**Hand-over after the visit: wrist-axis servo motor**

The customer builds six-axis industrial robots and has the motors made under contract. It needs a servo motor with holding brake and resolver for one wrist axis, 8,000 a year, for new arms and as a spare.

**Work**
- 2.5 kW: 8 N m continuous at 3,000 rpm, 30 N m peak, in air at 40 °C. The thick aluminium arm carries heat away.
- Holds 12 N m with the power off.
- Turns smoothly by hand: cogging below 0.1 N m peak to peak.
- The pinion loads the shaft with 690 N across, 20 mm in front of the flange face, and 140 N along it. Bearings last 20,000 h at rated speed.
- IP64. Gear oil stands against the flange.

**The arm, which is fixed**
- Recess 110 H7, 4 mm deep; four M8 threads on a 130 mm circle, on the diagonals. The fitter reaches the screws from behind with a long key.
- Hub DIN 5480 N17 x 0.8 x 30 x 20 x 9H; the shaft ends 30 mm from the flange face.
- Room: 320 mm overall length, 68 mm from the axis on three sides, 115 mm on the cable side. At most 12 kg.
- After a fault, a fitter must be able to turn the axis with hand tools, motor in place.

**The cabinet, also fixed**
- 560 V DC link; 24 V and 1 A for the brake.
- Resolver converter for four pole pairs, 7 V at 8 kHz; Pt1000 input for winding temperature.
- Two cables from behind with M23 x 1 plugs: six-pole power, twelve-pole signal.

**The maker** is a motor factory with winding, presses, machining, grinding, moulding, several kinds of casting, sheet-metal work and coating. Forgings, profiles, rubber and catalogue parts come from the usual suppliers.

## Design

## What the shaft has to carry

8 N m at 314 rad/s is 2.51 kW. The bearing centres lie 21.5 and 211 mm behind the flange face, 189.5 mm apart. The pinion's 690 N acts 41.5 mm ahead of the front one:

- front bearing: 690 × 231 / 189.5 = 841 N
- rear bearing: 841 − 690 = 151 N, plus 140 N of thrust and 130 N of spring preload

## A body that leaves the flange screws free

The M8 screws sit 46 mm from both centre planes. Their keys come from behind, so the corners must stay open.

| Choice | Taken | Alternative | Why it loses |
|---|---|---|---|
| Section | cross, 120 across flats, arms 72 wide | full 120 square | covers the screws |
| | | round tube | clearing the 13 mm heads by 2 mm limits it to 113 mm; round a 101 mm register that leaves 6 mm of wall, too little for M5 threads |
| Stack length | 110 mm | 90 mm | 22% more current for the same torque, about a quarter more copper loss |
| Fixed bearing | rear, beside the brake | front | 80 K of heat moves the shaft 0.17 mm against the housing, over half the brake's 0.3 mm gap |
| Brake | between winding and rear bearing | behind the rear bearing | its magnet and friction dust would lie beside the resolver |

The notch root, R6, lies 53.4 mm from the axis. A 100 mm stator leaves 3.4 mm of housing there, which sets the stator's diameter. Flats at 60 mm leave 5 mm of flange land round the 110 mm pilot.

## Torque from a 100 mm stator

Twelve slots and eight poles allow one short coil on each tooth, and four pole pairs match the converter. The rotor is 58.7 mm over its glass band in a 60 mm bore, a gap of 0.65 mm.

- **Shear in the gap:** T / (2πr²L) with r = 29.7 and L = 110 mm gives 13 kPa at 8 N m and 49 kPa at 30 N m.
- **Current:** I estimate 1.34 N m/A warm, so 6 A rated. The peak needs about 24 A, with some saturation.
- **Voltage:** back-EMF at 3,000 rpm is 1.34/√3 × 314 = 243 V between lines. The link can supply 560/√2 = 396 V.
- **Heat:** 1.0 mm wire carries 7.6 A/mm². A phase has about 1.05 Ω hot, so copper loses 3 × 6² × 1.05 = 113 W. The body's sides, about 0.11 m², would rise some 100 K shedding that at 10 W/m²K. Iron loss at 200 Hz and friction, still to be worked out, come on top. The arm must take a good part of it.

Cogging repeats every 15°. Four rings of magnets stand at four angles, 3.75° apart, which cancels its main orders. One rotor sheet does this: its ribs sit 3.75° off centre, the sheets under the middle two rings are turned over, and two rings are bonded against the opposite flanks of their ribs. At 30 N m the magnet bond carries 1,152 N / 14,800 mm² = 0.08 MPa.

## Holding the stator without screws

The stack measures 100.18 mm in a 100 H7 bore. At 200 °C the housing grows 0.41 mm and the stack drops in. With the housing at 110 °C and the stack at 120 °C, the loosest fit still grips by about 0.06 mm. One shoulder locates the stack; its other end is free, so stack length may vary.

Four M5 tie screws run through channels in the arms from rear shield to front shield. Screws at each end would need eight threads instead of four. Each is tightened to 5 kN, and 80 K adds 3.3 kN: 8.3 kN / 14.2 mm² = 585 MPa, 70% of the proof stress of class 10.9. They enter the front shield by 11.5 mm.

## Shaft, bearings and brake

The weakest section is the 14.6 mm neck behind the spline. At 30 N m it sees 49 MPa in torsion, and 690 N at 22 mm adds 50 MPa in bending: 99 MPa combined before notch effect. The R1 fillets about double that, to 200 MPa, under half of what tempered 42CrMo4 bears in reversed bending. But if the 690 N belongs to 8 N m, the peak brings 2.6 kN and some 410 MPa: the buyer must name that load, and the neck's fatigue be worked out for it.

The front 6205 floats against a wave spring. The rear 6204 is fixed. The bought brake holds 15 N m and takes 0.75 A to release. Its spigot presses on the bearing's outer ring and its hub on the inner one; as a matched pair they set the gap without shims. The body stands 0.3 mm off the bulkhead, so its screws always clamp the ring. Four screws at 2.5 kN give 10 kN × 0.15 × 22 mm = 33 N m of friction on that ring.

The shaft ends in a 12 mm hexagon under the cover. With the drive locked off, the brake is released from a separate 24 V supply plugged in under the cover, or slipped, while a socket spanner on an extension turns the axis from behind. Either way the load it held, up to 12 N m, can drop or whip the spanner round, so the service instructions begin with locking the drive off and hanging the wrist in a taut sling from a hoist; only then does the cover come off.

## Pieces and how they are made

| Piece | Material | Process | What it asks of the shape |
|---|---|---|---|
| Front and rear shield, cover | A380 | pressure die casting, then machining | draft, 0.5 mm stock, cored pockets; a slide for the connector pad |
| Stator housing | 6063-T6 | extruded, sawn, bored | one constant section |
| Shaft | 42CrMo4 | turned, milled, hobbed, hardened, ground | neck and reliefs for tool run-out |
| Stator and rotor sheets, 220 each | M400-50A, 0.5 mm | stamped, bonded by varnish | notch or tongue for clocking |
| Coil formers, lead guard | PPS-GF40 | injection moulded | draft, no undercuts |
| Slot liners, wedges | PET | creased profile, cut to length | constant section |
| Phase barriers, label, tag | PET | die-cut | flat |
| Cover gasket | FKM | die-cut | flat |
| Balance rings | 7075-T6 | turned | plain ring |
| Resolver clamp | spring steel | stamped | flat |

At 8,000 a year, dies pay for the shields and sheets. Bought: bearings, brake, resolver, magnets, banding tape, wire, sensor, seals, M23 receptacles, plugs and fasteners.

## Keeping oil out and leads in order

A 20 x 35 x 7 lip seal runs on a ground track that covers its full width. O-rings of 1.5 mm cord, squeezed to 1.15 mm, close the housing joints and connector feet. The gasket is squeezed from 1 to 0.8 mm, set by metal contact. All are FKM because the rear end runs above 100 °C. The model has no seal between flange and arm yet; it needs an O-ring or sealing compound, to be agreed with the buyer.

The receptacles point rearward, 30 mm apart. Their leads drop through a window into the room under the cover and end in four keyed plugs; the earth lead has its own screw. The winding's leads would otherwise have to be fished past the brake. A tray on the rear coil former carries them, with their sockets, through a second window as the shield closes. The resolver leads lie in a slack bow so that its stator can be turned to zero.

## Assembly and service

1. Bond, insulate and wind the stator, fit the tray, impregnate, and shrink the housing on.
2. Build the rotor with brake, bearings, rear shield and resolver. Check the brake gap with a feeler gauge while it is still open to view.
3. Guide this unit in from the rear; the 52 mm front bearing passes the 60 mm bore.
4. Fit the front shield, tie screws and seal, then the receptacles and plugs.
5. Set the resolver, test and close the cover.

Four cover screws give access to plugs, resolver and hexagon.

## Check against the brief

| Target | Verdict |
|---|---|
| 8 N m continuous at 3,000 rpm | voltage suffices; temperature to be tested on the arm |
| 30 N m peak | bond carries it, shaft too at 690 N; pinion load at peak open, torque at 24 A to be tested |
| Hold 12 N m | open: brake 15 N m nominal, its seat 33 N m; the maker must guarantee 12 N m at over 100 °C, or a larger brake is due |
| Cogging below 0.1 N m | to be tested; estimate 0.03 N m |
| Bearings 20,000 h | fatigue life met: (14,000/841)³ × 10⁶ turns = 25,600 h; grease life to be tested |
| IP64, gear oil | flange joint to be sealed, then to be tested |
| 320 mm long | met: 287 mm |
| 68 and 115 mm from the axis | met: 60 and about 102 mm |
| 12 kg | 10.9 kg estimated; to be weighed |
| Flange, spline, screw access | met: pilot 110 j6 x 3.5 mm, holes 9 mm on 130 mm, W17 spline to 30 mm; a screw head has 2 mm all round in its seat and 3.5 mm beside the housing |
| Turning by hand | met, with the cover off and the wrist slung |
| Cabinet and cables | met: brake 0.75 of 1 A, resolver 4 pole pairs at 7 V and 8 kHz, Pt1000, M23 x 1 with 6 and 12 poles |

Open until release: continuous torque depends on how well the arm cools the flange. The buyer must give the arm's temperature there, and the heat path has to be calculated.

Trade-offs I accept:
- At 30 mm spacing the receptacles cannot swivel past each other.
- The rotor sheet has its own strip and die, so the steel from the stator's bore is scrap.

design.py (build123d, millimetres) builds the pieces and their assembly, and ends with product, the parts list, where each made piece names the folder of its shop programs. Its other words: bodies: what moves as one, the first standing still; joins: how the copies of a body hold; joints: a tree, each at 0 in the pose drawn; flexible: thin and springy; cables: drawn only; order: each copy with the way it comes from, and how far; show: about six seconds of the product at work; stands: false if it is held, hung or bolted down; mounted: what a wall, door or bench holds; part_of: the larger machine; in_place: wound, tied or threaded where it sits; carries: the load of its use; yearly: how many are made in a year; spec: the ratings, loads, sizes and flows of such a product; drives: what moves each axis. Part 1 of 2:

FILE: design.py
"""Robot axis servo motor, 2.5 kW: 8 poles, 12 slots, permanent-magnet brake, resolver, splined shaft."""

import functools
import math

from build123d import *


# Round pieces are drawn about Z, which points to the shaft end; Y points to the receptacles.
# A station (..._AT) is a place along the shaft, measured from the flange face.

# Body
SIDE, ARM, FLAT, NOTCH_R = 120, 72, 62, 6
HALF = SIDE / 2
EDGE_DROP = 2.5
CHANNEL_FROM = 14
FRONT_L, HOUSING_L, REAR_L = 24, 159, 45
HOUSING_AT = -FRONT_L - HOUSING_L
REAR_END_AT = HOUSING_AT - REAR_L
# Shields and cover are pressure die castings
WALL, TIP_WALL, STOCK, ROOT_R = 3, 4, 0.5, 1.5  # thinnest wall, wall behind the flats, machining stock and inside corners
DRAFT_OUT, DRAFT_IN, DRAFT_DEEP = 1, 2.5, 1.6
POCKET_SPAN, POCKET_FROM, POCKET_DEPTH, POCKET_R, FLOOR_R = (-31.5, 23), 51.5, 19, 1.8, 0.8  # cored in the joint face of an arm, beside the tie screw
CORNER_POCKET, CORNER_WALL, DOWEL_LAND = (-32.5, -24.5), 6.5, 3  # in an arm that has a window, and half the web that holds the dowel
# Core pins keep every junction under 9.5 mm; a core is its diameter and depth
THREAD_CORE, SIDE_PIN, SIDE_CORE = (4.1, 13), (43.7, 31), (4.6, 16)  # the lead of an M5 thread, and the pin between a tie screw and the notch
CHANNEL_R = 2.3
LEAD = 0.5  # lead-in chamfers
REGISTER_D, REGISTER_L, SPIGOT_L, SPIGOT_BORE = 101, 6.5, 6, 94
SPIGOT_D, SPIGOT_MOUTH = REGISTER_D - 0.04, SPIGOT_BORE + 1.2
CORD, GLAND_DEPTH, GLAND_W, GLAND_AT = 1.5, 1.15, 2.1, 2  # O-ring grooves
# The tie screws are tightened to 4.5 N m, 5 kN; 80 K of heat adds 3.3 kN, which makes 70% of their proof load and 150 MPa under the steel washers
TIE, TIE_L, TIE_HOLE, TIE_WASHER = (50, 28), 195, 5.5, (5.3, 10, 1)
COVER_SCREW, COVER_SCREW_L = (53, -30), 16
DOWEL, DOWEL_D, DOWEL_L = (0, -55.5), 3, 8
DOWEL_DEPTH, DOWEL_HOLE, DOWEL_HOLE_DEPTH = 4.1, 3.1, 5  # reamed in the shields, drilled in the housing
TAP_DRILL = {3: 2.5, 4: 3.3, 5: 4.2, 6: 5}

# Front shield: flange after IEC 60072 FF130, with a 110 j6 pilot and four holes for M8 on PCD 130
FLANGE_T, FLANGE_D = 11, 159
PILOT_D, PILOT_H, PILOT_BORE = 110, 3.5, 101
BOLT_PCD, BOLT_HOLE, BOLT_SEAT, BOLT_SEAT_AT = 130, 9, 17, -7.5  # the seats take washers ISO 7089
FLARE, NOTCH_FILLET, FRONT_EDGE_R = 7, 3.5, 2
WEB_FRONT, WEB_BACK = -8, -12
FRONT_HUB_D, FRONT_HUB_END, SEAL_BOSS_D, FRONT_LIP_D = 60, -30, 43, 26
RIBS, RIB_T, RIB_END = 8, 3, -22
TIE_THREAD = 14
RECESS, RECESS_DEPTH = [(51, 26, 1.5), (56, 26, 1.5), (56, 39, 1.5), (41.5, 39, 1.5)], 4  # cored in the flange face on both sides of a bolt
FRONT_POCKET_DEPTH, OUTER_PIN = 17.5, (55, 31.8)

# Rear shield, measured from its joint face
REAR_PARTING, REAR_EDGE_R = -27, 4
BULKHEAD_FRONT, BULKHEAD_BACK = -19.3, -24
SEAT_D, SEAT_AT = 10.5, -23.5  # faced seats of the screws
REAR_HUB_D, REAR_LIP_D, REAR_LIP_T, CLAMP_BOSS_D = 62, 41, 3, 8
# Two windows for the leads: one under the receptacles, and one in the near arm for the lead guard
WINDOW, WINDOW_FLOOR, GUARD_ANGLE = [(22, 54.4, 2), (22, 30, 3), (14, 30, 3), (6.5, 33, 2), (4, 38.5, 2)], -5, 180  # one half
COVER_BOSS_D, COVER_THREAD = 10, 13
COLUMN_PIN, COLUMN_CORE, HUB_PIN_R, HUB_CORE = (52.3, -29), (6.4, 26.5), 29.2, (5, 12.5)  # cored from the front, under the bosses of cover and clamp screws
EARTH_CORE, EARTH_LEAD = (6, 3.5), (3.2, 8)
COVER_REGISTER_D, COVER_BORE = 99, 92
EARTH_R, EARTH_ANGLE, EARTH_TOP, EARTH_THREAD, EARTH_SEAT = 42, 15, -35, 8.5, 14
BONDING, BONDING_THREAD, BONDING_BOSS = (22, -37.5), 5.8, (18, 51.1)  # blind M5 in the top flat, for an earth strap
LUG_T, SPRING_WASHER_T = 0.8, 0.5
PAD_Y, PAD_W, PAD_L = 62, 59, 28
PAD_INSIDE = 54.7  # inner face of the wall under the pad
PORT_Z, PORT_X, FOOT_PITCH = -16, 15, 20
PORT_D, PORT_DEPTH, PAD_THREAD = 16, 14, 5.3

# Cover
GASKET_T, GASKET_GAP, GASKET_HOLE = 1, 0.8, 5.2
COVER_AT = REAR_END_AT - GASKET_GAP
COVER_T, COVER_L, DOME_D, DOME_END_D, DOME_R = 4.2, 28.2, 103, 74, 4
DOME_WALL = 3.2

# Bearings and seal: bore, outside, width
FRONT_BEARING, FRONT_BEARING_AT, FRONT_RING_D = (25, 52, 15), -29, 33.6  # 6205, sealed, floating
REAR_BEARING, REAR_BEARING_AT, REAR_RING_D = (20, 47, 14), -218, 28.6  # 6204, sealed, fixed
FIT = 0.01  # interference of the k5 journals; the outer rings slide in H6 bores
SEAL, SEAL_AT = (20, 35, 7), -10
WAVES, WAVE_T, WAVE_BORE, WAVE_D = 4, 0.5, 43, 51

# Stator and rotor
# A stack is counted to length within half a sheet; it lies on a shoulder at one end only, and its fit holds it
SHEET, SHEETS, STACK_AT = 0.5, 220, -151
STACK_L = SHEET * SHEETS
# The housing is heated to 200 C and shrunk on; at the top of its H7, and at 110 C round a stack at 120 C, it still grips by 0.055
STATOR_D, STATOR_BORE, SHRINK, HOUSING_BORE = 100, 60, 0.18, 98
INDEX_W, INDEX_DEPTH = 4, 1.5  # notch by which the fixtures clock the sheets and the stator
SLOTS, TOOTH_W, TIP_R, YOKE_R, SLOT_MOUTH, SLOT_FILLET = 12, 8.5, 31.6, 43, 3, 0.8
# The liner runs out to the slot's mouth and 2 past the former's plate: 3.4 of creepage under the wedge, and 4 at the ends
FILM, LINER_LIP, WEDGE_T = 0.25, 2.65, 0.8
LINER_T = 0.5  # the thinnest wall that is drawn as a profile
FORMER_T, FORMER_D, FORMER_BORE, SADDLE_H, SADDLE_W = 2, 94.6, 60.4, 2, 8
FENCE_H, FENCE_T, FENCE_R, TIP_FENCE_H, TIP_FENCE_W = 9, 1.3, 45.3, 6.5, 11
LINER_OVER = FORMER_T + SADDLE_H
LINER_L = STACK_L + 2 * LINER_OVER
COIL_FROM, COIL_TO = 33, 42.3
BARRIER_W, BARRIER_L, BARRIER_R, BARRIER_CORNER = 9.8, 128, 39, 1  # from the wedge to the liner at the slot's bottom
# The ribs of a rotor sheet stand off its tongue by the stagger; the sheets under the two middle rings of magnets are turned over
# Each ring of magnets is bonded against one flank of its ribs, so that the four rings stand at four angles, one stagger apart
POLES, MAGNET_RINGS, MAGNET_T, MAGNET_ARC, STAGGER, BAND_T = 8, 4, 3, 37.5, 3.75, 0.3
RING_L, MAGNET_L = STACK_L / MAGNET_RINGS, 27.2
CORE_D, CORE_BORE, CORE_HOLE, CORE_HOLE_R, BOND = 52, 30, 5, 20, 0.05
POLE_RIB_W, POLE_RIB_H = 1.6, 1
MAGNET_D = CORE_D + 2 * (BOND + MAGNET_T)
CORE_SEAT_D = CORE_BORE + 0.03
TONGUE_W, TONGUE_TIP, TONGUE_SLOT_W, TONGUE_SLOT_FLOOR = 5.9, 13, 6, 12.8  # keys each sheet to the shaft
BALANCE_D, BALANCE_T, BALANCE_BORE = 57, 4, CORE_SEAT_D - 0.08  # the front ring is pressed up against the stack

# Brake, 15 N m, and resolver, size 21
# Spigot and hub of the brake are a matched pair: they lie on the two rings of the fixed bearing, which sets the gap without a shim
# Its body stands clear of the bulkhead, so that its screws (2.5 N m) clamp the outer ring against the lip at any width of the bearing
BRAKE_D, BRAKE_BODY_L, BRAKE_BORE, BRAKE_PCD, BRAKE_GAP = 82, 25, 34, 70, 0.3
BRAKE_SPIGOT = 2
BRAKE_AT = REAR_BEARING_AT + REAR_BEARING[2] + BRAKE_SPIGOT
BRAKE_COIL = (26, 36, 11)  # inner radius, outer radius, floor of its groove
ARMATURE_D, ARMATURE_T, LEAF_T, HUB_FLANGE_D, HUB_FLANGE_T, HUB_D = 80, 4.2, 0.5, 62, 3, 28
ARMATURE_AT = BRAKE_AT + BRAKE_BODY_L + BRAKE_GAP
HUB_AT = ARMATURE_AT + ARMATURE_T + LEAF_T + HUB_FLANGE_T
SPACER_T, SPACER_D = 1.5, 28  # DIN 988
RIVET_R, RIVET_D, RIVET_HEAD, RIVET_HEAD_T = 25.5, 4, 7, 1.5
KEY_W, KEY_L, KEY_AT, KEYWAY_W, KEYWAY_DEPTH = 6, 22, -185, 5.98, 3.5  # DIN 6885 A in a P9 keyway
RESOLVER_AT = REAR_BEARING_AT - 2 * SPACER_T
RESOLVER_D, RESOLVER_BORE, RESOLVER_L, RESOLVER_GAP_D = 52, 17, 18, 34
COLLAR_D, COLLAR_FROM, COLLAR_T = 56, 2, 2
CLAMP_AT = RESOLVER_AT - COLLAR_FROM - COLLAR_T
CLAMP_D, CLAMP_BORE, CLAMP_T, CLAMP_PCD, CLAMP_HOLE, CLAMP_THREAD = 75, 52.6, 1.5, 64, 3.4, 7.5
CLAMP_SPRING = 0.25  # the screws dish the clamp by this much, until its rim lies on the hub
HUB_TOP = CLAMP_AT - HOUSING_AT + CLAMP_SPRING
COVER_SPIGOT_L = REAR_L + HUB_TOP  # bottoms in its register, which leaves the gasket its gap

# Lead guard: a tray on the rear coil former that carries the winding's leads past the brake, and their sockets through the bulkhead
GUARD_IN, GUARD_OUT, GUARD_FLOOR, GUARD_SIDE = 41.5, 46.4, 1.2, 2.2  # radii and walls
GUARD_AT, GUARD_END, SHOE_AT, SHOE_T, SHOE_SIDE_R = -168, -206, -155, 1.5, 44.5
GUARD_KEY_W, GUARD_KEY_L = 3, 5  # clocks it in the former's fence
SOCKET_AT = -208

# Keyed and latched plugs under the cover: width, height and length of the socket, and the plug's grip
PHASE_PLUG, SENSOR_PLUG, BRAKE_PLUG, RESOLVER_PLUG = (15, 4.6, 14, 8), (5.6, 3.4, 14, 8), (8, 5, 7, 6), (14, 4.6, 7, 5)
PHASE_SOCKET, SENSOR_SOCKET = (43.9, 0), (42, 12.6)  # middles, in the guard
BRAKE_SOCKET_R, BRAKE_SOCKET_ANGLE, RESOLVER_SOCKET_R, RESOLVER_SOCKET_ANGLE = 37.5, 110, 24.5, 67.5
SOCKET_WALL, LATCH = 0.6, 0.4

# Shaft: spline DIN 5480 W17 x 0.8 x 30 x 20 x 8f, centred on its flanks in a hub N17 x 0.8 x 30 x 20 x 9H
TIP_AT, SPLINE_AT, SPLINE_D, SPLINE_FORM_D, SPLINE_ROOT_D = 30, 7.5, 16.84, 15.36, 15.16
MODULE, TEETH, PRESSURE, SHIFT, BACKLASH = 0.8, 20, 30, 0.075, 0.02
NECK_D, NECK_AT, NECK_R = 14.6, -2, 1  # lets the tool run out short of the ground track, which passes the whole width of the DIN 3760 seal
STOP_AT, STOP_D, STOP_L = STACK_AT - BALANCE_T, 35, 5
TAB_AT, TAB_T, TAB_W, TAB_TIP, TAB_SLOT_W, TAB_SLOT_FLOOR = RESOLVER_AT - RESOLVER_L, 1, 4, 6, 4.2, 5.7  # MB2
NUT_AT, NUT_D, NUT_FACE_D, NUT_T, NUT_THREAD = TAB_AT - TAB_T, 25, 21, 5, 15  # KM2: clamps brake hub, bearing, spacers and resolver rotor
THREAD_END_AT, TAIL_AT, TAIL_D, TAIL_AF, TAIL_FLATS = -246.5, -251.5, 13.5, 12, 4.5  # hexagon for turning the axis by hand
RELIEF_W, RELIEF_DEPTH = 2, 0.3
CENTRE_D = 4  # centre holes

# M23 receptacles: X along the shaft, Z up from the pad. The elbow is a hood that one screw holds on the foot, along a slanted seam
FOOT, FOOT_T, FOOT_H, COLLAR_H, FLUTE_W = 27, 3.5, 10, 3, 6.2
SEAM, SEAM_GAP, SEAM_SEAL_T = [(-14.5, 10), (5, 32), (17, 32)], 0.4, 0.5
HOOD_SCREW_X, HOOD_SCREW_Z, HOOD_SCREW_L, HOOD_THREAD = 11.3, 37.2, 12, 8.5
BARREL_D, BARREL_Z, BARREL_FROM, BARREL_TO, SHELL_END, SHELL_THREAD = 28, 26, -21.5, 15.3, -40.5, 23
INSERT_D, INSERT_FROM, INSERT_TO, CONTACT_FROM, CONTACT_TO = 19, -16, -29, -14, -37
POWER_PINS = [(5 * math.cos(math.radians(60 * k)), 5 * math.sin(math.radians(60 * k))) for k in range(6)]
SIGNAL_PINS = [(r * math.cos(math.radians(360 * k / n)), r * math.sin(math.radians(360 * k / n))) for r, n in ((5.8, 9), (2.2, 3)) for k in range(n)]

# Label and tag
LABEL_L, LABEL_W, LABEL_R, LABEL_T, LABEL_AT = 70, 32, 1.5, 0.2, -145
TAG_L, TAG_W, TAG_R, TAG_TILT, TAG_CORNER = 47, 12, 0.6, 12.5, (-134.8, 64.4)


def lean(depth, angle):
    return abs(depth) * math.tan(math.radians(angle))


def polar(radius, angle):
    return radius * math.cos(math.radians(angle)), radius * math.sin(math.radians(angle))


def turned_by(point, angle):
    return polar(math.hypot(*point), math.degrees(math.atan2(point[1], point[0])) + angle)


def four(point):
    """A point and its three fellows, a quarter turn apart."""
    x, y = point
    return [(x, y), (-y, x), (-x, -y), (y, -x)]


TIES, COVER_SCREWS = four(TIE), four(COVER_SCREW)
BOLTS, BRAKE_SCREWS, CLAMP_SCREWS = four(polar(BOLT_PCD / 2, 45)), four(polar(BRAKE_PCD / 2, 45)), four((CLAMP_PCD / 2, 0))
EARTH = polar(EARTH_R, EARTH_ANGLE)
FOOT_HOLES = four((FOOT_PITCH / 2, FOOT_PITCH / 2))
PAD, PORTS = Plane((0, PAD_Y, 0), x_dir=(1, 0, 0), z_dir=(0, 1, 0)), [(side * PORT_X, -PORT_Z) for side in (-1, 1)]
PAD_HOLES = [(u + x, v + y) for u, v in PORTS for x, y in FOOT_HOLES]


def outline(corners, plane=Plane.XY):
    """A sketch through corners (u, v), or (u, v, radius) where they are rounded."""
    with BuildSketch(plane) as sketch:
        with BuildLine():
            Polyline([c[:2] for c in corners], close=True)
        make_face()
        for corner in corners:
            if len(corner) > 2:
                fillet(sketch.vertices().sort_by_distance(corner[:2])[0], corner[2])
    return sketch.sketch


def section(*corners):
    """A half section (radius, z), to be revolved about Z."""
    return outline(corners, Plane.XZ)


def ring_section(bore, outside, z0, z1):
    return section((bore / 2, z0), (outside / 2, z0), (outside / 2, z1), (bore / 2, z1))


def all_round(quarter):
    """The rounded corners of one quarter, and the same in the other three."""
    return [(*four(p)[k], r) for k in range(4) for p, r in quarter]


def cross_corners(edge_r, inset=0):
    """The cross-shaped outline of shields and cover."""
    tip, side = HALF - inset, ARM / 2 - inset
    return all_round([((tip, side), edge_r), ((side, side), NOTCH_R + inset), ((side, tip), edge_r)])


def cross(z, *sizes):
    return outline(cross_corners(*sizes), Plane.XY.offset(z))


def room_corners(less, root_r, corner_r):
    """The inside of the cross, with the boss of a cover screw in one corner of each arm, smaller by less all round."""
    tip, side, boss = HALF - TIP_WALL - less, ARM / 2 - WALL - less, COVER_BOSS_D / 2 + less
    x, y = COVER_SCREW[0] - boss, COVER_SCREW[1] + boss
    return all_round([((x, -side), corner_r - less), ((x, y), 2.6 + less), ((tip, y), corner_r - less), ((tip, side), corner_r - less), ((side, side), root_r + less)])


def drilled(d, depth, drill=None):
    """Half section of a blind hole that goes down from z = 0; a tapped one runs on at the size of its drill."""
    if drill is None:
        return section((0, 1), (d / 2, 1), (d / 2, -depth), (0, -depth - lean(d / 2, 20)))
    end = depth + 2 * (d - drill)
    return section((0, 1), (d / 2, 1), (d / 2, -depth), (drill / 2, -depth), (drill / 2, -end), (0, -end - lean(drill / 2, 20)))


@functools.cache
def hole(d, depth, drill=None):
    with BuildPart() as cutter:
        revolve(drilled(d, depth, drill), Axis.Z)
    return cutter.part


def from_behind(points, z):
    return Locations(*[Location((x, y, z), (180, 0, 0)) for x, y in points])


def from_front(points, z):
    return Locations(*[(x, y, z) for x, y in points])


def spigot_contour(face, way):
    """The turned spigot of a shield and its joint face, from the bore outward."""
    end, r = face + way * SPIGOT_L, SPIGOT_D / 2
    return [(SPIGOT_BORE / 2 - 1, end), (r - 0.4, end), (r, end - way), (r, face), (FLANGE_D / 2 - 6, face)]


def spigot_stock(face, way):
    """All that the lathe takes off round a spigot."""
    points = spigot_contour(face, way)
    beyond = face + way * (SPIGOT_L + 2)
    return section(*points, (points[-1][0], beyond), (points[0][0], beyond))


def gland(face, way):
    """The groove for the O-ring of a spigot."""
    return ring_section(REGISTER_D - 2 * GLAND_DEPTH, REGISTER_D + 1, face + way * GLAND_AT, face + way * (GLAND_AT + GLAND_W))


def bored(contour):
    """All that lies between a bore's contour and the axis."""
    return section(*contour, (0, contour[-1][1]), (0, contour[0][1]))


def beside_spigot(d, face, length):
    """The room round a spigot as cast, with stock, draft and a round root."""
    stock = math.copysign(STOCK, length)
    r, end = d / 2 + STOCK / 2, face + length + 2 * stock
    return section((r + lean(length + stock, DRAFT_IN), face + stock, 0.8), (r, end), (FLANGE_D, end), (FLANGE_D, face + stock))


def arm_hollow(y0, y1, inside, wall, corner_r):
    """A hollow in the arm that points along X, between a round wall and the outer one."""
    with BuildSketch() as hollow:
        with Locations((HALF - wall, y0)):
            Rectangle(HALF / 2, y1 - y0, align=(Align.MAX, Align.MIN))
        Circle(inside, mode=Mode.SUBTRACT)
        fillet(hollow.vertices(), corner_r)
    return hollow.sketch


def pockets(face, way, depth, windows=()):
    """The cores that lighten the arms from a joint face. The lower arm keeps a web for the dowel, and an arm with a window has room for a small one only."""
    with BuildPart() as cores:
        for angle in range(0, 360, 90):
            spans = [CORNER_POCKET] if angle in windows else [(POCKET_SPAN[0], -DOWEL_LAND), (DOWEL_LAND, POCKET_SPAN[1])] if angle == 270 else [POCKET_SPAN]
            with BuildSketch(Plane.XY.offset(-2 * STOCK)):
                with Locations(Rot(0, 0, angle)):
                    for span in spans:
                        add(arm_hollow(*span, POCKET_FROM, CORNER_WALL if angle in windows else TIP_WALL - STOCK, POCKET_R))
            extrude(amount=depth + 2 * STOCK, taper=DRAFT_IN)
        fillet(cores.edges().group_by(Axis.Z)[-1], FLOOR_R)
    return Pos(0, 0, face) * (cores.part if way > 0 else cores.part.mirror(Plane.XY))


def core_pins(points, face, way, d, depth):
    """The pins that core blind holes and the leads of drilled ones; the shorter a pin, the more draft it has."""
    draft = 10 / math.sqrt(depth)
    with BuildPart() as pins:
        with (from_front if way > 0 else from_behind)(points, face - way * STOCK):
            Cone(d / 2, d / 2 - lean(depth + STOCK, draft), depth + STOCK, align=(Align.CENTER, Align.CENTER, Align.MIN))
            Cylinder(d / 2, 2 * STOCK, align=(Align.CENTER, Align.CENTER, Align.MAX))
    return pins.part


# Front shield

FRONT_SEAT_R = FRONT_BEARING[1] / 2
FRONT_BORE = [(FRONT_SEAT_R + LEAD, FRONT_HUB_END), (FRONT_SEAT_R, FRONT_HUB_END + LEAD), (FRONT_SEAT_R, WEB_BACK), (FRONT_LIP_D / 2, WEB_BACK), (FRONT_LIP_D / 2, SEAL_AT + 2 * STOCK)]
SEAL_BOSS_AT = SEAL_AT + SEAL[2]
SEAL_BORE = [(SEAL[1] / 2 + 0.4, SEAL_BOSS_AT), (SEAL[1] / 2, SEAL_BOSS_AT - 1), (SEAL[1] / 2, SEAL_AT), (FRONT_LIP_D / 2 - 0.5, SEAL_AT)]
PILOT_CONTOUR = [(PILOT_BORE / 2 - 1, PILOT_H), (PILOT_D / 2 - LEAD, PILOT_H), (PILOT_D / 2, PILOT_H - LEAD), (PILOT_D / 2, 0), (FLANGE_D / 2 + 1, 0)]


def corner_notch():
    """The room behind one ear of the flange."""
    near, far = ARM / 2 - lean(2, FLARE), HALF + 20
    with BuildPart() as notch:
        extrude(outline([(near, near, NOTCH_R), (far, near), (far, far), (near, far)], Plane.XY.offset(-FRONT_L - 2)), FRONT_L + 2 - FLANGE_T, dir=(0, 0, 1), taper=FLARE)
        fillet(notch.edges().group_by(Axis.Z)[-1].filter_by(lambda e: max(e.center().X, e.center().Y) < far - 5), NOTCH_FILLET)
    return notch.part


def seat_core():
    """The seat of a flange bolt as cast."""
    r, floor = BOLT_SEAT / 2 - STOCK, BOLT_SEAT_AT - STOCK
    with BuildPart() as core:
        revolve(section((0, -FRONT_L), (r + lean(FRONT_L + floor, DRAFT_IN), -FRONT_L), (r, floor, FLOOR_R), (0, floor)), Axis.Z)
    return core.part


def on_notch_rim(edge):
    """Whether the edge lies where a notch meets a flat."""
    middle = edge @ 0.5
    near, far = sorted((abs(middle.X), abs(middle.Y)))
    return far > HALF - 1 and near < HALF - 9 and -FRONT_L < middle.Z < 0.1 - FLANGE_T


@functools.cache
def front_casting():
    """The outer form of the casting, which parts at the flange face, and the cores of the front die and of the rear one."""
    with BuildPart() as outer:
        with BuildSketch(Plane.XY.offset(STOCK)) as flange:
            Rectangle(SIDE, SIDE)
            Circle(FLANGE_D / 2, mode=Mode.INTERSECT)
        extrude(flange.sketch, PILOT_H, taper=DRAFT_OUT)
        extrude(flange.sketch, FRONT_L + SPIGOT_L + 2 * STOCK, dir=(0, 0, -1), taper=DRAFT_OUT)
        revolve(beside_spigot(PILOT_D, 0, PILOT_H), Axis.Z, mode=Mode.SUBTRACT)
        revolve(beside_spigot(SPIGOT_D, -FRONT_L, -SPIGOT_L), Axis.Z, mode=Mode.SUBTRACT)
        with PolarLocations(0, 4):
            add(corner_notch(), mode=Mode.SUBTRACT)
        fillet(outer.edges().filter_by(on_notch_rim), FRONT_EDGE_R)
        add(pockets(-FRONT_L, 1, FRONT_POCKET_DEPTH), mode=Mode.SUBTRACT)
        add(core_pins(TIES + four(OUTER_PIN), -FRONT_L, 1, *THREAD_CORE), mode=Mode.SUBTRACT)
        add(core_pins(four(SIDE_PIN), -FRONT_L, 1, *SIDE_CORE), mode=Mode.SUBTRACT)
        with Locations(*BOLTS):
            add(seat_core(), mode=Mode.SUBTRACT)
        add(core_pins(BOLTS, BOLT_SEAT_AT - STOCK, 1, BOLT_HOLE - STOCK, 2 * STOCK - BOLT_SEAT_AT), mode=Mode.SUBTRACT)
    web = WEB_BACK - STOCK
    with BuildPart() as front:
        top, seal, lip = PILOT_H + 2, SEAL[1] / 2 - STOCK, FRONT_LIP_D / 2 - STOCK
        revolve(section((0, top), (PILOT_BORE / 2, top), (PILOT_BORE / 2 - lean(top - WEB_FRONT, DRAFT_IN), WEB_FRONT, ROOT_R),
                        (SEAL_BOSS_D / 2 + lean(SEAL_BOSS_AT - WEB_FRONT, 2 * DRAFT_IN), WEB_FRONT, ROOT_R), (SEAL_BOSS_D / 2, SEAL_BOSS_AT), (seal + 0.2, SEAL_BOSS_AT),
                        (seal - 0.3, SEAL_AT + STOCK, 0.8), (lip, SEAL_AT + STOCK), (lip - 0.3, web), (0, web)), Axis.Z)
        with BuildSketch(Plane.XY.offset(-RECESS_DEPTH)):
            with PolarLocations(0, 4):
                add([outline(RECESS), outline([(y, x, r) for x, y, r in RECESS[::-1]])])
        extrude(amount=RECESS_DEPTH + 2 * STOCK, taper=-2 * DRAFT_IN)
        fillet(front.edges(Select.LAST).group_by(Axis.Z)[0], FLOOR_R)
    with BuildPart() as rib:
        root = RIB_T / 2 + lean(web - RIB_END, 3)
        flank = [(root + 3, web + 1), (root + 3, web), (root, web, ROOT_R), (RIB_T / 2, RIB_END, 1)]
        extrude(outline([*flank, *[(-c[0], *c[1:]) for c in flank[::-1]]], Plane.YZ.offset(FRONT_HUB_D / 2 - 1)), (SPIGOT_MOUTH - FRONT_HUB_D) / 2 + 2, dir=(1, 0, 0))
    with BuildPart() as rear:
        end, seat = -FRONT_L - SPIGOT_L - 2, FRONT_BEARING[1] / 2 - STOCK / 2
        taper = lean(FRONT_HUB_END - web, DRAFT_IN)
        revolve(section((0, end), (SPIGOT_MOUTH / 2, end), (SPIGOT_MOUTH / 2 - lean(end - web, DRAFT_IN), web, ROOT_R), (FRONT_HUB_D / 2 + taper, web, ROOT_R),
                        (FRONT_HUB_D / 2, FRONT_HUB_END), (seat, FRONT_HUB_END), (seat - taper, web, 0.8), (0, web)), Axis.Z)
        with PolarLocations(0, RIBS):
            add(rib.part, mode=Mode.SUBTRACT)
    return outer.part, front.part, rear.part


def make_front_shield():
    outer, front, rear = front_casting()
    with BuildPart() as shield:
        add(outer)
        add([front, rear], mode=Mode.SUBTRACT)
        revolve(spigot_stock(-FRONT_L, -1), Axis.Z, mode=Mode.SUBTRACT)
        revolve(gland(-FRONT_L, -1), Axis.Z, mode=Mode.SUBTRACT)
        revolve(bored(FRONT_BORE), Axis.Z, mode=Mode.SUBTRACT)
        revolve(section(*PILOT_CONTOUR, (PILOT_CONTOUR[-1][0], PILOT_H + 2), (PILOT_CONTOUR[0][0], PILOT_H + 2)), Axis.Z, mode=Mode.SUBTRACT)
        revolve(bored(SEAL_BORE), Axis.Z, mode=Mode.SUBTRACT)
        with from_front(BOLTS, 0):
            Hole(BOLT_HOLE / 2, FLANGE_T + 5)
        with from_front(BOLTS, BOLT_SEAT_AT):
            Cylinder(BOLT_SEAT / 2, 10, align=(Align.CENTER, Align.CENTER, Align.MAX), mode=Mode.SUBTRACT)
        with from_behind(TIES, -FRONT_L):
            add(hole(5, TIE_THREAD, TAP_DRILL[5]), mode=Mode.SUBTRACT)
        with from_behind([DOWEL], -FRONT_L):
            add(hole(DOWEL_D, DOWEL_DEPTH, DOWEL_D - 0.3), mode=Mode.SUBTRACT)
    return shield.part


# Stator housing, measured from its rear face

SHOULDER, SHOULDER_RELIEF = STACK_AT + STACK_L - HOUSING_AT, 2.5
HOUSING_REAR_BORE = [(REGISTER_D / 2 + 0.4, 0), (REGISTER_D / 2, 1.2), (REGISTER_D / 2, REGISTER_L), (STATOR_D / 2, REGISTER_L + 2), (STATOR_D / 2, SHOULDER - SHOULDER_RELIEF),
                     (STATOR_D / 2 + 0.4, SHOULDER - 1.2), (STATOR_D / 2 + 0.4, SHOULDER), (HOUSING_BORE / 2 - 0.5, SHOULDER)]
HOUSING_FRONT_BORE = [(REGISTER_D / 2 + 0.4, HOUSING_L), (REGISTER_D / 2, HOUSING_L - 1.2), (REGISTER_D / 2, HOUSING_L - REGISTER_L), (HOUSING_BORE / 2 - 0.5, HOUSING_L - REGISTER_L)]


@functools.cache
def housing_profile():
    """The extruded section. Four of its eight channels take the tie screws."""
    side, flat = ARM / 2, FLAT / 2
    quarter = [((HALF, flat), 1), ((HALF - EDGE_DROP, side), 1), ((side, side), NOTCH_R), ((side, HALF - EDGE_DROP), 1), ((flat, HALF), 1)]
    wall = WALL + 0.5
    with BuildSketch() as profile:
        add(outline(all_round(quarter)))
        Circle(HOUSING_BORE / 2, mode=Mode.SUBTRACT)
        with PolarLocations(0, 4):
            for y0, y1 in ((CHANNEL_FROM, side - wall), (wall - side, -CHANNEL_FROM)):
                add(arm_hollow(y0, y1, REGISTER_D / 2 + WALL, wall, CHANNEL_R), mode=Mode.SUBTRACT)
    return profile.sketch


def make_stator_housing():
    with BuildPart() as housing:
        extrude(housing_profile(), HOUSING_L, dir=(0, 0, 1))
        revolve(bored(HOUSING_REAR_BORE), Axis.Z, mode=Mode.SUBTRACT)
        revolve(bored(HOUSING_FRONT_BORE), Axis.Z, mode=Mode.SUBTRACT)
        with from_behind([DOWEL], 0):
            add(hole(DOWEL_HOLE, DOWEL_HOLE_DEPTH), mode=Mode.SUBTRACT)
        with from_front([DOWEL], HOUSING_L):
            add(hole(DOWEL_HOLE, DOWEL_HOLE_DEPTH), mode=Mode.SUBTRACT)
    return housing.part


# Rear shield

SEAT_FLOOR = REAR_BEARING_AT - HOUSING_AT
LIP_BACK = SEAT_FLOOR - REAR_LIP_T
COLLAR_SEAT = LIP_BACK - COLLAR_FROM
REAR_SEAT_R = REAR_BEARING[1] / 2
REAR_BORE = [(BRAKE_D / 2 + 1, BULKHEAD_FRONT + 1.5 * STOCK), (BRAKE_D / 2 + 1, BULKHEAD_FRONT), (REAR_SEAT_R + 0.3, BULKHEAD_FRONT), (REAR_SEAT_R, BULKHEAD_FRONT - 0.3),
             (REAR_SEAT_R, SEAT_FLOOR), (REAR_LIP_D / 2, SEAT_FLOOR), (REAR_LIP_D / 2, LIP_BACK - 2 * STOCK)]
RESOLVER_SEAT = [(COVER_REGISTER_D / 2 + LEAD, -REAR_L), (COVER_REGISTER_D / 2, -REAR_L + LEAD), (COVER_REGISTER_D / 2, HUB_TOP), (COLLAR_D / 2 + 0.8, HUB_TOP), (COLLAR_D / 2 + 0.8, COLLAR_SEAT),
                 (RESOLVER_D / 2 + 0.32, COLLAR_SEAT), (RESOLVER_D / 2 + 0.02, COLLAR_SEAT + 0.3), (RESOLVER_D / 2 + 0.02, LIP_BACK + 0.3), (REAR_LIP_D / 2 - 0.5, LIP_BACK + 0.3)]


def top_wall():
    """The thicker wall under the pad and the boss for the earth strap; both run on to the floor of the window."""
    (x, y), top, half = BONDING_BOSS, 1 - REAR_L, WINDOW[0][0]
    with BuildPart() as boss:
        extrude(outline([(-half, PAD_INSIDE, 1), (half, PAD_INSIDE), (half, HALF - 2), (-half, HALF - 2)], Plane.XY.offset(top)), WINDOW_FLOOR + 1 - top, taper=-DRAFT_DEEP)
        extrude(outline([(x, y, 2), (-COVER_SCREW[1], y), (-COVER_SCREW[1], HALF - 2), (x, HALF - 2)], Plane.XY.offset(top)), WINDOW_FLOOR + 1 - top, taper=-DRAFT_DEEP)
    return boss.part


def window():
    """The core of a window, from behind the bulkhead to its floor."""
    start = BULKHEAD_BACK - 2
    with BuildPart() as core:
        extrude(outline([*WINDOW[::-1], *[(-x, y, r) for x, y, r in WINDOW]], Plane.XY.offset(start)), WINDOW_FLOOR - start, taper=DRAFT_DEEP)
        fillet(core.edges().group_by(Axis.Z)[-1], FLOOR_R)
    return core.part


@functools.cache
def rear_casting():
    """The outer form of the casting, the cores of the front die and of the rear one, which meet in the windows, and the pins of the slide that forms the pad."""
    back, web, top = -REAR_L - STOCK, LIP_BACK - STOCK / 2, HUB_TOP - STOCK
    with BuildPart() as outer:
        extrude(cross(REAR_PARTING, REAR_EDGE_R), SPIGOT_L + STOCK - REAR_PARTING, dir=(0, 0, 1), taper=DRAFT_OUT)
        extrude(cross(REAR_PARTING, REAR_EDGE_R), REAR_PARTING - back, dir=(0, 0, -1), taper=1.2 * DRAFT_OUT)
        with BuildSketch(Plane.XY.offset(REAR_PARTING)) as pad:
            with Locations((0, PAD_Y + 1.5 * STOCK)):
                Rectangle(PAD_W + 0.6, 6, align=(Align.CENTER, Align.MAX))
        extrude(pad.sketch, PORT_Z + PAD_L / 2 - REAR_PARTING, taper=DRAFT_OUT)
        extrude(pad.sketch, REAR_PARTING - PORT_Z + PAD_L / 2, dir=(0, 0, -1), taper=3 * DRAFT_OUT)
        revolve(beside_spigot(SPIGOT_D, 0, SPIGOT_L), Axis.Z, mode=Mode.SUBTRACT)
        add(pockets(0, -1, POCKET_DEPTH, (90, GUARD_ANGLE)), mode=Mode.SUBTRACT)
        add(core_pins(TIES, 0, -1, TIE_HOLE - STOCK, -BULKHEAD_BACK), mode=Mode.SUBTRACT)
        add(core_pins(four(SIDE_PIN), 0, -1, *SIDE_CORE), mode=Mode.SUBTRACT)
        add(core_pins(four(COLUMN_PIN), 0, -1, *COLUMN_CORE), mode=Mode.SUBTRACT)
        add(core_pins(COVER_SCREWS, -REAR_L, 1, *THREAD_CORE), mode=Mode.SUBTRACT)
    with BuildPart() as front:
        end, mouth, floor, seat, lip = SPIGOT_L + 2, SPIGOT_MOUTH / 2, BULKHEAD_FRONT + STOCK, REAR_SEAT_R - STOCK / 2, REAR_LIP_D / 2 - STOCK
        revolve(section((0, end), (mouth, end), (mouth - lean(end - floor, DRAFT_IN), floor, ROOT_R), (seat, floor), (seat - lean(floor - SEAT_FLOOR, DRAFT_IN), SEAT_FLOOR + STOCK, 0.8),
                        (lip, SEAT_FLOOR + STOCK), (lip - 0.3, web), (0, web)), Axis.Z)
        add(core_pins(four((HUB_PIN_R, 0)), floor, -1, *HUB_CORE))
        add(core_pins([EARTH], floor, -1, *EARTH_CORE))
    with BuildPart() as bosses:
        with BuildSketch(Plane.XY.offset(top)):
            with PolarLocations(CLAMP_PCD / 2, 4):
                Circle(CLAMP_BOSS_D / 2)
        extrude(amount=BULKHEAD_BACK + 1 - top, taper=-DRAFT_IN)
        with BuildSketch(Plane.XY.offset(EARTH_TOP - STOCK)):
            with Locations(EARTH):
                Circle(SEAT_D / 2 - STOCK)
        extrude(amount=BULKHEAD_BACK + 1 - EARTH_TOP + STOCK, taper=-DRAFT_IN)
    with BuildPart() as rear:
        loft([outline(room_corners(0.5 + lean(z - back, DRAFT_IN), 4, 5.2), Plane.XY.offset(z)) for z in (back, BULKHEAD_BACK)], ruled=True)
        fillet(rear.edges().group_by(Axis.Z)[-1], ROOT_R)
        floor, root = BULKHEAD_BACK, REAR_HUB_D / 2 + lean(top - BULKHEAD_BACK, DRAFT_IN)
        revolve(section((0, floor + 1), (root + 3, floor + 1), (root + 3, floor), (root, floor, 0.8), (REAR_HUB_D / 2, top), (0, top)), Axis.Z, mode=Mode.SUBTRACT)
        add(bosses.part, mode=Mode.SUBTRACT)
        with Locations(Rot(0, 0, 0), Rot(0, 0, GUARD_ANGLE - 90)):
            add(window())
        add(top_wall(), mode=Mode.SUBTRACT)
        collar, seat = COLLAR_D / 2 + STOCK, RESOLVER_D / 2 - STOCK
        revolve(section((0, back), (collar, back), (collar - 0.4, COLLAR_SEAT - STOCK), (seat, COLLAR_SEAT - STOCK), (seat - 0.2, web, 0.8), (0, web)), Axis.Z)
        add(core_pins([EARTH], EARTH_TOP - STOCK, 1, *EARTH_LEAD))
        add(front.part, mode=Mode.SUBTRACT)
    with BuildPart() as slide:
        with Locations(PAD):
            add(core_pins(PORTS, STOCK, -1, PORT_D - STOCK, PAD_Y - PAD_INSIDE + 4 * STOCK))
            add(core_pins(PAD_HOLES, STOCK, -1, TAP_DRILL[3], PAD_THREAD))
        add(rear.part, mode=Mode.SUBTRACT)
    return outer.part, front.part, rear.part, slide.part


def make_rear_shield():
    outer, *cores = rear_casting()
    with BuildPart() as shield:
        add(outer)
        for core in cores:
            add(core, mode=Mode.SUBTRACT)
        revolve(spigot_stock(0, 1), Axis.Z, mode=Mode.SUBTRACT)
        revolve(gland(0, 1), Axis.Z, mode=Mode.SUBTRACT)
        revolve(bored(REAR_BORE), Axis.Z, mode=Mode.SUBTRACT)
        revolve(bored([(FLANGE_D / 2, -REAR_L - 2), (FLANGE_D / 2, -REAR_L), *RESOLVER_SEAT]), Axis.Z, mode=Mode.SUBTRACT)
        with from_front(TIES + BRAKE_SCREWS, SEAT_AT):
            Cylinder(SEAT_D / 2, REAR_L, align=(Align.CENTER, Align.CENTER, Align.MAX), mode=Mode.SUBTRACT)
            Hole(TIE_HOLE / 2)
        with from_front([DOWEL], 0):
            add(hole(DOWEL_D, DOWEL_DEPTH, DOWEL_D - 0.3), mode=Mode.SUBTRACT)
        with from_behind(COVER_SCREWS, -REAR_L):
            add(hole(5, COVER_THREAD, TAP_DRILL[5]), mode=Mode.SUBTRACT)
        with from_behind(CLAMP_SCREWS, HUB_TOP):
            add(hole(3, CLAMP_THREAD, TAP_DRILL[3]), mode=Mode.SUBTRACT)
        with from_behind([EARTH], EARTH_TOP):
            Cylinder(EARTH_SEAT / 2, REAR_L, align=(Align.CENTER, Align.CENTER, Align.MIN), mode=Mode.SUBTRACT)
            add(hole(4, EARTH_THREAD, TAP_DRILL[4]), mode=Mode.SUBTRACT)
        with Locations(PAD):
            Box(SIDE, SIDE, 2, align=(Align.CENTER, Align.CENTER, Align.MIN), mode=Mode.SUBTRACT)
            with Locations(*PORTS):
                Hole(PORT_D / 2, PORT_DEPTH)
            with Locations(*PAD_HOLES):
                add(hole(3, PAD_THREAD, TAP_DRILL[3]), mode=Mode.SUBTRACT)
            with Locations((BONDING[0], -BONDING[1], HALF - PAD_Y)):
                add(hole(5, BONDING_THREAD, TAP_DRILL[5]), mode=Mode.SUBTRACT)
    return shield.part


# Cover, measured from its joint face

COVER_SPIGOT_D = COVER_REGISTER_D - 0.1
COVER_CONTOUR = [(COVER_BORE / 2 - 1, COVER_SPIGOT_L + GASKET_GAP), (COVER_SPIGOT_D / 2 - LEAD, COVER_SPIGOT_L + GASKET_GAP), (COVER_SPIGOT_D / 2, COVER_SPIGOT_L + GASKET_GAP - LEAD),
                 (COVER_SPIGOT_D / 2, 0), (FLANGE_D / 2 - 6, 0)]


@functools.cache
def cover_casting():
    """The outer form of the casting, which parts at the joint face, and its core."""
    end = COVER_SPIGOT_L + GASKET_GAP + STOCK
    with BuildPart() as outer:
        extrude(cross(STOCK, REAR_EDGE_R - 0.2, 0.2), COVER_T + STOCK, dir=(0, 0, -1), taper=2 * DRAFT_OUT)
        fillet(outer.edges().group_by(Axis.Z)[0], 1)
        revolve(section((0, -1), (DOME_D / 2 + 0.35, -1), (DOME_D / 2 + 0.35, -COVER_T), (DOME_D / 2, -COVER_T, 0.6), (DOME_END_D / 2, -COVER_L, DOME_R), (0, -COVER_L)), Axis.Z)
        root = COVER_SPIGOT_D / 2 + STOCK + lean(end, DRAFT_IN)
        revolve(section((0, 0), (root + 1, 0), (root + 1, STOCK), (root, STOCK, 0.8), (COVER_SPIGOT_D / 2 + STOCK, end), (0, end)), Axis.Z)
    with BuildPart() as inside:
        slope = (DOME_D - DOME_END_D) / 2 / (COVER_L - COVER_T)
        base, r = DOME_D / 2 - DOME_WALL * math.hypot(1, slope), COVER_BORE / 2 - 0.2
        revolve(section((0, end + 1), (r + 0.9, end + 1), (r, -COVER_T - (base - r) / slope, 5), (base - slope * (COVER_L - COVER_T - DOME_WALL), DOME_WALL - COVER_L, ROOT_R),
                        (0, DOME_WALL - COVER_L)), Axis.Z)
    return outer.part, inside.part


def make_cover():
    outer, inside = cover_casting()
    with BuildPart() as cover:
        add(outer)
        add(inside, mode=Mode.SUBTRACT)
        revolve(section(*COVER_CONTOUR, (COVER_CONTOUR[-1][0], 6), (COVER_CONTOUR[0][0], 6)), Axis.Z, mode=Mode.SUBTRACT)
        with from_front(COVER_SCREWS, 0):
            Hole(TIE_HOLE / 2)
    return cover.part


GASKET_OUTSIDE, GASKET_INSIDE = cross_corners(REAR_EDGE_R, 0.2), room_corners(0.7, 9.1, 3.2)


def make_cover_gasket():
    with BuildPart() as gasket:
        with BuildSketch():
            add(outline(GASKET_OUTSIDE))
            add(outline(GASKET_INSIDE), mode=Mode.SUBTRACT)
            with Locations(*COVER_SCREWS):
                Circle(GASKET_HOLE / 2, mode=Mode.SUBTRACT)
        extrude(amount=GASKET_T)
    return gasket.part


# Shaft

FRONT_SEAT_AT = FRONT_BEARING_AT + FRONT_BEARING[2] + 1
REAR_SEAT_END, RESOLVER_SEAT_END = RESOLVER_AT + 0.5, TAB_AT + 2.5
# diameter and stations of each step, from the spline to the hexagon
STEPS = [(SPLINE_D, TIP_AT, NECK_AT), (SEAL[0], NECK_AT, FRONT_SEAT_AT), (FRONT_BEARING[0] + FIT, FRONT_SEAT_AT, FRONT_BEARING_AT), (CORE_SEAT_D, FRONT_BEARING_AT, STOP_AT),
         (STOP_D, STOP_AT, STOP_AT - STOP_L), (HUB_D, STOP_AT - STOP_L, HUB_AT), (REAR_BEARING[0] + FIT, HUB_AT, REAR_SEAT_END), (RESOLVER_BORE, REAR_SEAT_END, RESOLVER_SEAT_END),
         (NUT_THREAD, RESOLVER_SEAT_END, THREAD_END_AT), (TAIL_D, THREAD_END_AT, TAIL_AT)]
# diameter and stations of the reliefs at the ground shoulders and the thread
GROOVES = [(SEAL[0] - 2 * RELIEF_DEPTH, FRONT_SEAT_AT, FRONT_SEAT_AT + RELIEF_W), (FRONT_BEARING[0] - 2 * RELIEF_DEPTH, FRONT_BEARING_AT, FRONT_BEARING_AT + RELIEF_W),
           (CORE_BORE - 2 * RELIEF_DEPTH, STOP_AT, STOP_AT + 1.3), (REAR_BEARING[0] - 2 * RELIEF_DEPTH, HUB_AT - RELIEF_W, HUB_AT),
           (RESOLVER_BORE - 2 * RELIEF_DEPTH, REAR_SEAT_END - RELIEF_W, REAR_SEAT_END), (TAIL_D, RESOLVER_SEAT_END - RELIEF_W, RESOLVER_SEAT_END)]
CHAMFERS = {TIP_AT: 0.8, NECK_AT: 0.8, THREAD_END_AT: (NUT_THREAD - TAIL_D) / 2, REAR_SEAT_END: 0.3}
# width, floor, and stations of the centres of the round ends
KEYWAYS = {"the tongues of the sheets": (TONGUE_SLOT_W, TONGUE_SLOT_FLOOR, STACK_AT - 0.5, FRONT_BEARING_AT + 0.5),
           "the key of the brake": (KEYWAY_W, REAR_BEARING[0] / 2 - KEYWAY_DEPTH, KEY_AT - (KEY_L - KEYWAY_W) / 2, KEY_AT + (KEY_L - KEYWAY_W) / 2),
           "the tab washer": (TAB_SLOT_W, TAB_SLOT_FLOOR, TAIL_AT - 0.5, TAB_AT + 0.5)}


def shaft_contour(stock=lambda d: 0):
    """The turned contour from the tip to the tail, with a lead-in on every step that faces an end."""
    points = []
    for k, (d, start, end) in enumerate(STEPS):
        r = d / 2 + stock(d)
        first = CHAMFERS.get(start, LEAD) if k == 0 or STEPS[k - 1][0] < d else 0
        last = CHAMFERS.get(end, LEAD) if k == len(STEPS) - 1 or STEPS[k + 1][0] < d and k > 0 else 0
        points += [(d / 2 - first, start), (r, start - first - stock(d))] if first else [(r, start)]
        points += [(r, end + last + stock(d)), (d / 2 - last, end)] if last else [(r, end)]
    return list(dict.fromkeys(points))


def spline_flank(d, side):
    """The point at the diameter d on an involute flank of the gap that lies on X."""
    angle = math.radians(PRESSURE)
    roll = math.acos(MODULE * TEETH * math.cos(angle) / d)
    half = (math.pi / 2 - 2 * SHIFT * math.tan(angle) + BACKLASH / MODULE) / TEETH + math.tan(roll) - roll - math.tan(angle) + angle
    return polar(d / 2, side * math.degrees(half))


SPLINE_FLOOR, SPLINE_OVER_D = (SPLINE_ROOT_D / 2, 0.3 * MODULE), SPLINE_D + 0.4


def spline_gap():
    x, y = SPLINE_FLOOR
    with BuildSketch() as gap:
        with BuildLine():
            for side in (1, -1):
                ThreePointArc(*[spline_flank(d, side) for d in (SPLINE_FORM_D, MODULE * TEETH + 0.2, SPLINE_OVER_D)])
                RadiusArc((x, y * side), spline_flank(SPLINE_FORM_D, side), 0.3 * MODULE * side)
            Line((x, y), (x, -y))
            Line(spline_flank(SPLINE_OVER_D, 1), spline_flank(SPLINE_OVER_D, -1))
        make_face()
    return gap.sketch

def make_shaft():
    with BuildPart() as shaft:
        cone = CENTRE_D / 2 / math.tan(math.radians(30))
        revolve(section((0, TIP_AT - cone), (CENTRE_D / 2, TIP_AT), *shaft_contour(), (CENTRE_D / 2, TAIL_AT), (0, TAIL_AT + cone)), Axis.Z)
        for d, z0, z1 in GROOVES:
            revolve(ring_section(d, STOP_D + 1, z0, z1), Axis.Z, mode=Mode.SUBTRACT)
        revolve(section((STOP_D / 2, NECK_AT), (NECK_D / 2, NECK_AT, NECK_R), (NECK_D / 2, SPLINE_AT, NECK_R), (STOP_D / 2, SPLINE_AT)), Axis.Z, mode=Mode.SUBTRACT)
        with BuildSketch(Plane.XY.offset(SPLINE_AT - NECK_R)):
            with PolarLocations(0, TEETH):
                add(spline_gap())
        extrude(amount=TIP_AT, mode=Mode.SUBTRACT)
        for width, floor, start, end in KEYWAYS.values():
            with BuildSketch(Plane.ZX.offset(floor)):
                SlotCenterPoint(((start + end) / 2, 0), (end, 0), width)
            extrude(amount=STOP_D / 2, mode=Mode.SUBTRACT)
        with BuildSketch(Plane.XY.offset(TAIL_AT)):
            Circle(NUT_THREAD / 2)
            RegularPolygon(TAIL_AF / 2, 6, major_radius=False, mode=Mode.SUBTRACT)
        extrude(amount=TAIL_FLATS, mode=Mode.SUBTRACT)
    return shaft.part


# Stator: the teeth lie at multiples of the slot pitch from X

PITCH = 360 / SLOTS


def mirrored(side, middle):
    return [*side, middle, *[(c[0], -c[1], *c[2:]) for c in side[::-1]]]


def slot_outline():
    """Corners of a slot and its mouth, the slot centred on X."""
    half = math.radians(PITCH / 2)
    lip = ((TIP_R - SLOT_MOUTH / 2 * math.sin(half)) / math.cos(half), -SLOT_MOUTH / 2)
    flank = [(*turned_by((u, TOOTH_W / 2), -PITCH / 2), SLOT_FILLET) for u in (TIP_R, YOKE_R)]
    return mirrored([(STATOR_BORE / 2 - 2, -SLOT_MOUTH / 2), lip, *flank], (YOKE_R / math.cos(half), 0, SLOT_FILLET))


def slotted(outside, bore):
    with BuildSketch() as sketch:
        Circle(outside / 2)
        Circle(bore / 2, mode=Mode.SUBTRACT)
        with PolarLocations(0, SLOTS, PITCH / 2):
            add(outline(slot_outline()), mode=Mode.SUBTRACT)
    return sketch.sketch


def make_stator_lamination():
    with BuildPart() as lamination:
        extrude(slotted(STATOR_D + SHRINK, STATOR_BORE), SHEET, dir=(0, 0, 1))
        with Locations((0, STATOR_D / 2 - INDEX_DEPTH)):
            Box(INDEX_W, 2 * INDEX_DEPTH, SHEET, align=(Align.CENTER, Align.MIN, Align.MIN), mode=Mode.SUBTRACT)
    return lamination.part


def make_coil_former():
    """A plate like the sheets, with a fence outside and inside the end turns, and on each tooth a saddle that lifts the wire to the liners' ends."""
    with BuildPart() as former:
        extrude(slotted(FORMER_D, FORMER_BORE), FORMER_T, dir=(0, 0, 1))
        thin, top = lean(FENCE_H, DRAFT_OUT), FORMER_T + FENCE_H
        revolve(section((FENCE_R, FORMER_T), (FENCE_R + FENCE_T + thin, FORMER_T), (FENCE_R + FENCE_T, top), (FENCE_R + thin, top)), Axis.Z)
        with BuildSketch(Plane.XY.offset(top - GUARD_KEY_L)):
            with Locations(polar(FENCE_R, GUARD_ANGLE)):
                Rectangle(4 * FENCE_T, GUARD_KEY_W)
        extrude(amount=GUARD_KEY_L, taper=-DRAFT_OUT, mode=Mode.SUBTRACT)
        with BuildSketch(Plane.XY.offset(FORMER_T)):
            with PolarLocations(TIP_R - FENCE_T / 2 - 0.05, SLOTS):
                Rectangle(FENCE_T, TIP_FENCE_W)
        extrude(amount=TIP_FENCE_H, taper=DRAFT_OUT)
        with BuildSketch(Plane.XY.offset(FORMER_T)):
            with PolarLocations((TIP_R - STOCK + COIL_TO) / 2, SLOTS):
                Rectangle(COIL_TO - TIP_R + STOCK, SADDLE_W)
        extrude(amount=SADDLE_H, taper=10 * DRAFT_OUT)
    return former.part


def liner_profile():
    """The film follows the slot from under one tooth's tip to under the other's."""
    faces = []
    for inset in (0, LINER_T):
        u, v, r = TIP_R + inset, TOOTH_W / 2 + inset, SLOT_FILLET - inset
        side = [turned_by((u, TOOTH_W / 2 + LINER_LIP), -PITCH / 2), (*turned_by((u, v), -PITCH / 2), r), (*turned_by((YOKE_R - inset, v), -PITCH / 2), r)]
        faces.append(mirrored(side, ((YOKE_R - inset) / math.cos(math.radians(PITCH / 2)), 0, r)))
    return outline(faces[0] + faces[1][::-1])


def make_slot_liner():
    with BuildPart() as liner:
        extrude(liner_profile(), LINER_L, dir=(0, 0, 1))
    return liner.part


def wedge_profile():
    """It lies on both lips of the liner, from one flank to the other, and shuts the slot's mouth."""
    faces = []
    for u in (TIP_R + LINER_T, TIP_R + LINER_T + WEDGE_T):
        faces.append(mirrored([turned_by((u, TOOTH_W / 2 + LINER_T + 0.2), -PITCH / 2)], (u / math.cos(math.radians(PITCH / 2)), 0)))
    return outline(faces[0] + faces[1][::-1])


def make_slot_wedge():
    with BuildPart() as wedge:
        extrude(wedge_profile(), LINER_L, dir=(0, 0, 1))
    return wedge.part


def make_phase_barrier():
    with BuildPart() as barrier:
        with BuildSketch():
            RectangleRounded(BARRIER_L, BARRIER_W, BARRIER_CORNER)
        extrude(amount=FILM)
    return barrier.part


def coil_build(u):
    """How thick the winding lies on a tooth at the distance u from the axis."""
    return lean(u, PITCH / 2) - FILM / 2 / math.cos(math.radians(PITCH / 2)) - TOOTH_W / 2 - LINER_T


def make_coil():
    """The room that the turns and their resin fill, with the lane of the winding needle in it"""
    width, length = TOOTH_W + 2 * LINER_T, LINER_L
    with BuildPart() as coil:
        for u in (COIL_FROM, COIL_TO):
            with BuildSketch(Plane.YZ.offset(u)):
                RectangleRounded(width + 2 * coil_build(u), length + 2 * coil_build(u), coil_build(u) + 2)
        loft(ruled=True)
        Box(2 * YOKE_R, width, length, mode=Mode.SUBTRACT)
    return coil.part


def make_temperature_sensor():
    with BuildPart() as sensor:
        with BuildSketch():
            RectangleRounded(2.4, 6, 0.6)
        extrude(amount=6)
    return sensor.part


# Rotor


def make_rotor_lamination():
    with BuildPart() as lamination:
        with BuildSketch():
            Circle(CORE_D / 2)
            with PolarLocations(CORE_D / 2, POLES, 180 / POLES + STAGGER):
                Rectangle(2 * POLE_RIB_H, POLE_RIB_W)
            Circle(CORE_BORE / 2, mode=Mode.SUBTRACT)
            with Locations((0, TONGUE_TIP)):
                Rectangle(TONGUE_W, 3, align=(Align.CENTER, Align.MIN))
            with PolarLocations(CORE_HOLE_R, POLES):
                Circle(CORE_HOLE / 2, mode=Mode.SUBTRACT)
        extrude(amount=SHEET)
    return lamination.part


def make_magnet():
    with BuildPart() as magnet:
        revolve(ring_section(CORE_D + 2 * BOND, MAGNET_D, -MAGNET_L / 2, MAGNET_L / 2), Axis.Z, MAGNET_ARC)
    return magnet.part


def make_rotor_band():
    with BuildPart() as band:
        revolve(ring_section(MAGNET_D, MAGNET_D + 2 * BAND_T, 0, STACK_L), Axis.Z)
    return band.part


def make_balance_ring():
    with BuildPart() as ring:
        revolve(ring_section(BALANCE_BORE, BALANCE_D, 0, BALANCE_T), Axis.Z)
        chamfer(ring.edges().filter_by(GeomType.CIRCLE), LEAD)
    return ring.part


# Brake: the magnet body stands on z = 0 and pulls the armature against its poles unless the coil is fed; it is drawn fed


def make_brake_body():
    inner, outer, floor = BRAKE_COIL
    spigot, r = REAR_BEARING[1] / 2 - 0.02, BRAKE_D / 2
    with BuildPart() as body:
        revolve(section((BRAKE_BORE / 2, 0), (REAR_LIP_D / 2, 0), (REAR_LIP_D / 2, -BRAKE_SPIGOT), (spigot - 0.3, -BRAKE_SPIGOT), (spigot, 0.3 - BRAKE_SPIGOT), (spigot, 0), (r - LEAD, 0), (r, LEAD),
                        (r, BRAKE_BODY_L), (outer, BRAKE_BODY_L), (outer, floor), (inner, floor), (inner, BRAKE_BODY_L), (BRAKE_BORE / 2, BRAKE_BODY_L)), Axis.Z)
        with from_behind(BRAKE_SCREWS, 0):
            Hole(2.5, floor - 1.5)
    return body.part


def make_brake_coil():
    inner, outer, floor = BRAKE_COIL
    with BuildPart() as coil:
        revolve(ring_section(2 * inner, 2 * outer, floor, BRAKE_BODY_L - 1), Axis.Z)
    return coil.part


def rivets(face, way, angle):
    """Three rivets that hold the leaf to a face, and holes for the heads of the three that hold it to the other part."""
    head, top = face + way * LEAF_T, face + way * (LEAF_T + RIVET_HEAD_T)
    with BuildPart() as rivet:
        revolve(section((0, face), (RIVET_D / 2, face), (RIVET_D / 2, head), (RIVET_HEAD / 2, head), (RIVET_HEAD / 2 - 0.5, top), (0, top)), Axis.Z)
    with BuildPart() as room:
        revolve(section((0, face), (RIVET_HEAD / 2 + 0.5, face), (RIVET_HEAD / 2 + 0.5, face - way * 2), (0, face - way * 2)), Axis.Z)
    return [[Pos(*polar(RIVET_R, start + 120 * k)) * shape.part for k in range(3)] for shape, start in ((rivet, angle), (room, angle + 60))]


def make_brake_armature():
    heads, rooms = rivets(ARMATURE_T, 1, 0)
    with BuildPart() as armature:
        revolve(ring_section(BRAKE_BORE, ARMATURE_D, 0, ARMATURE_T), Axis.Z)
        add(heads)
        add(rooms, mode=Mode.SUBTRACT)
    return armature.part


def make_brake_leaf():
    with BuildPart() as leaf:
        with BuildSketch():
            Circle(HUB_FLANGE_D / 2)
            Circle(2 * RIVET_R - HUB_FLANGE_D / 2, mode=Mode.SUBTRACT)
            with PolarLocations(RIVET_R, 6):
                Circle(RIVET_D / 2, mode=Mode.SUBTRACT)
        extrude(amount=LEAF_T)
    return leaf.part
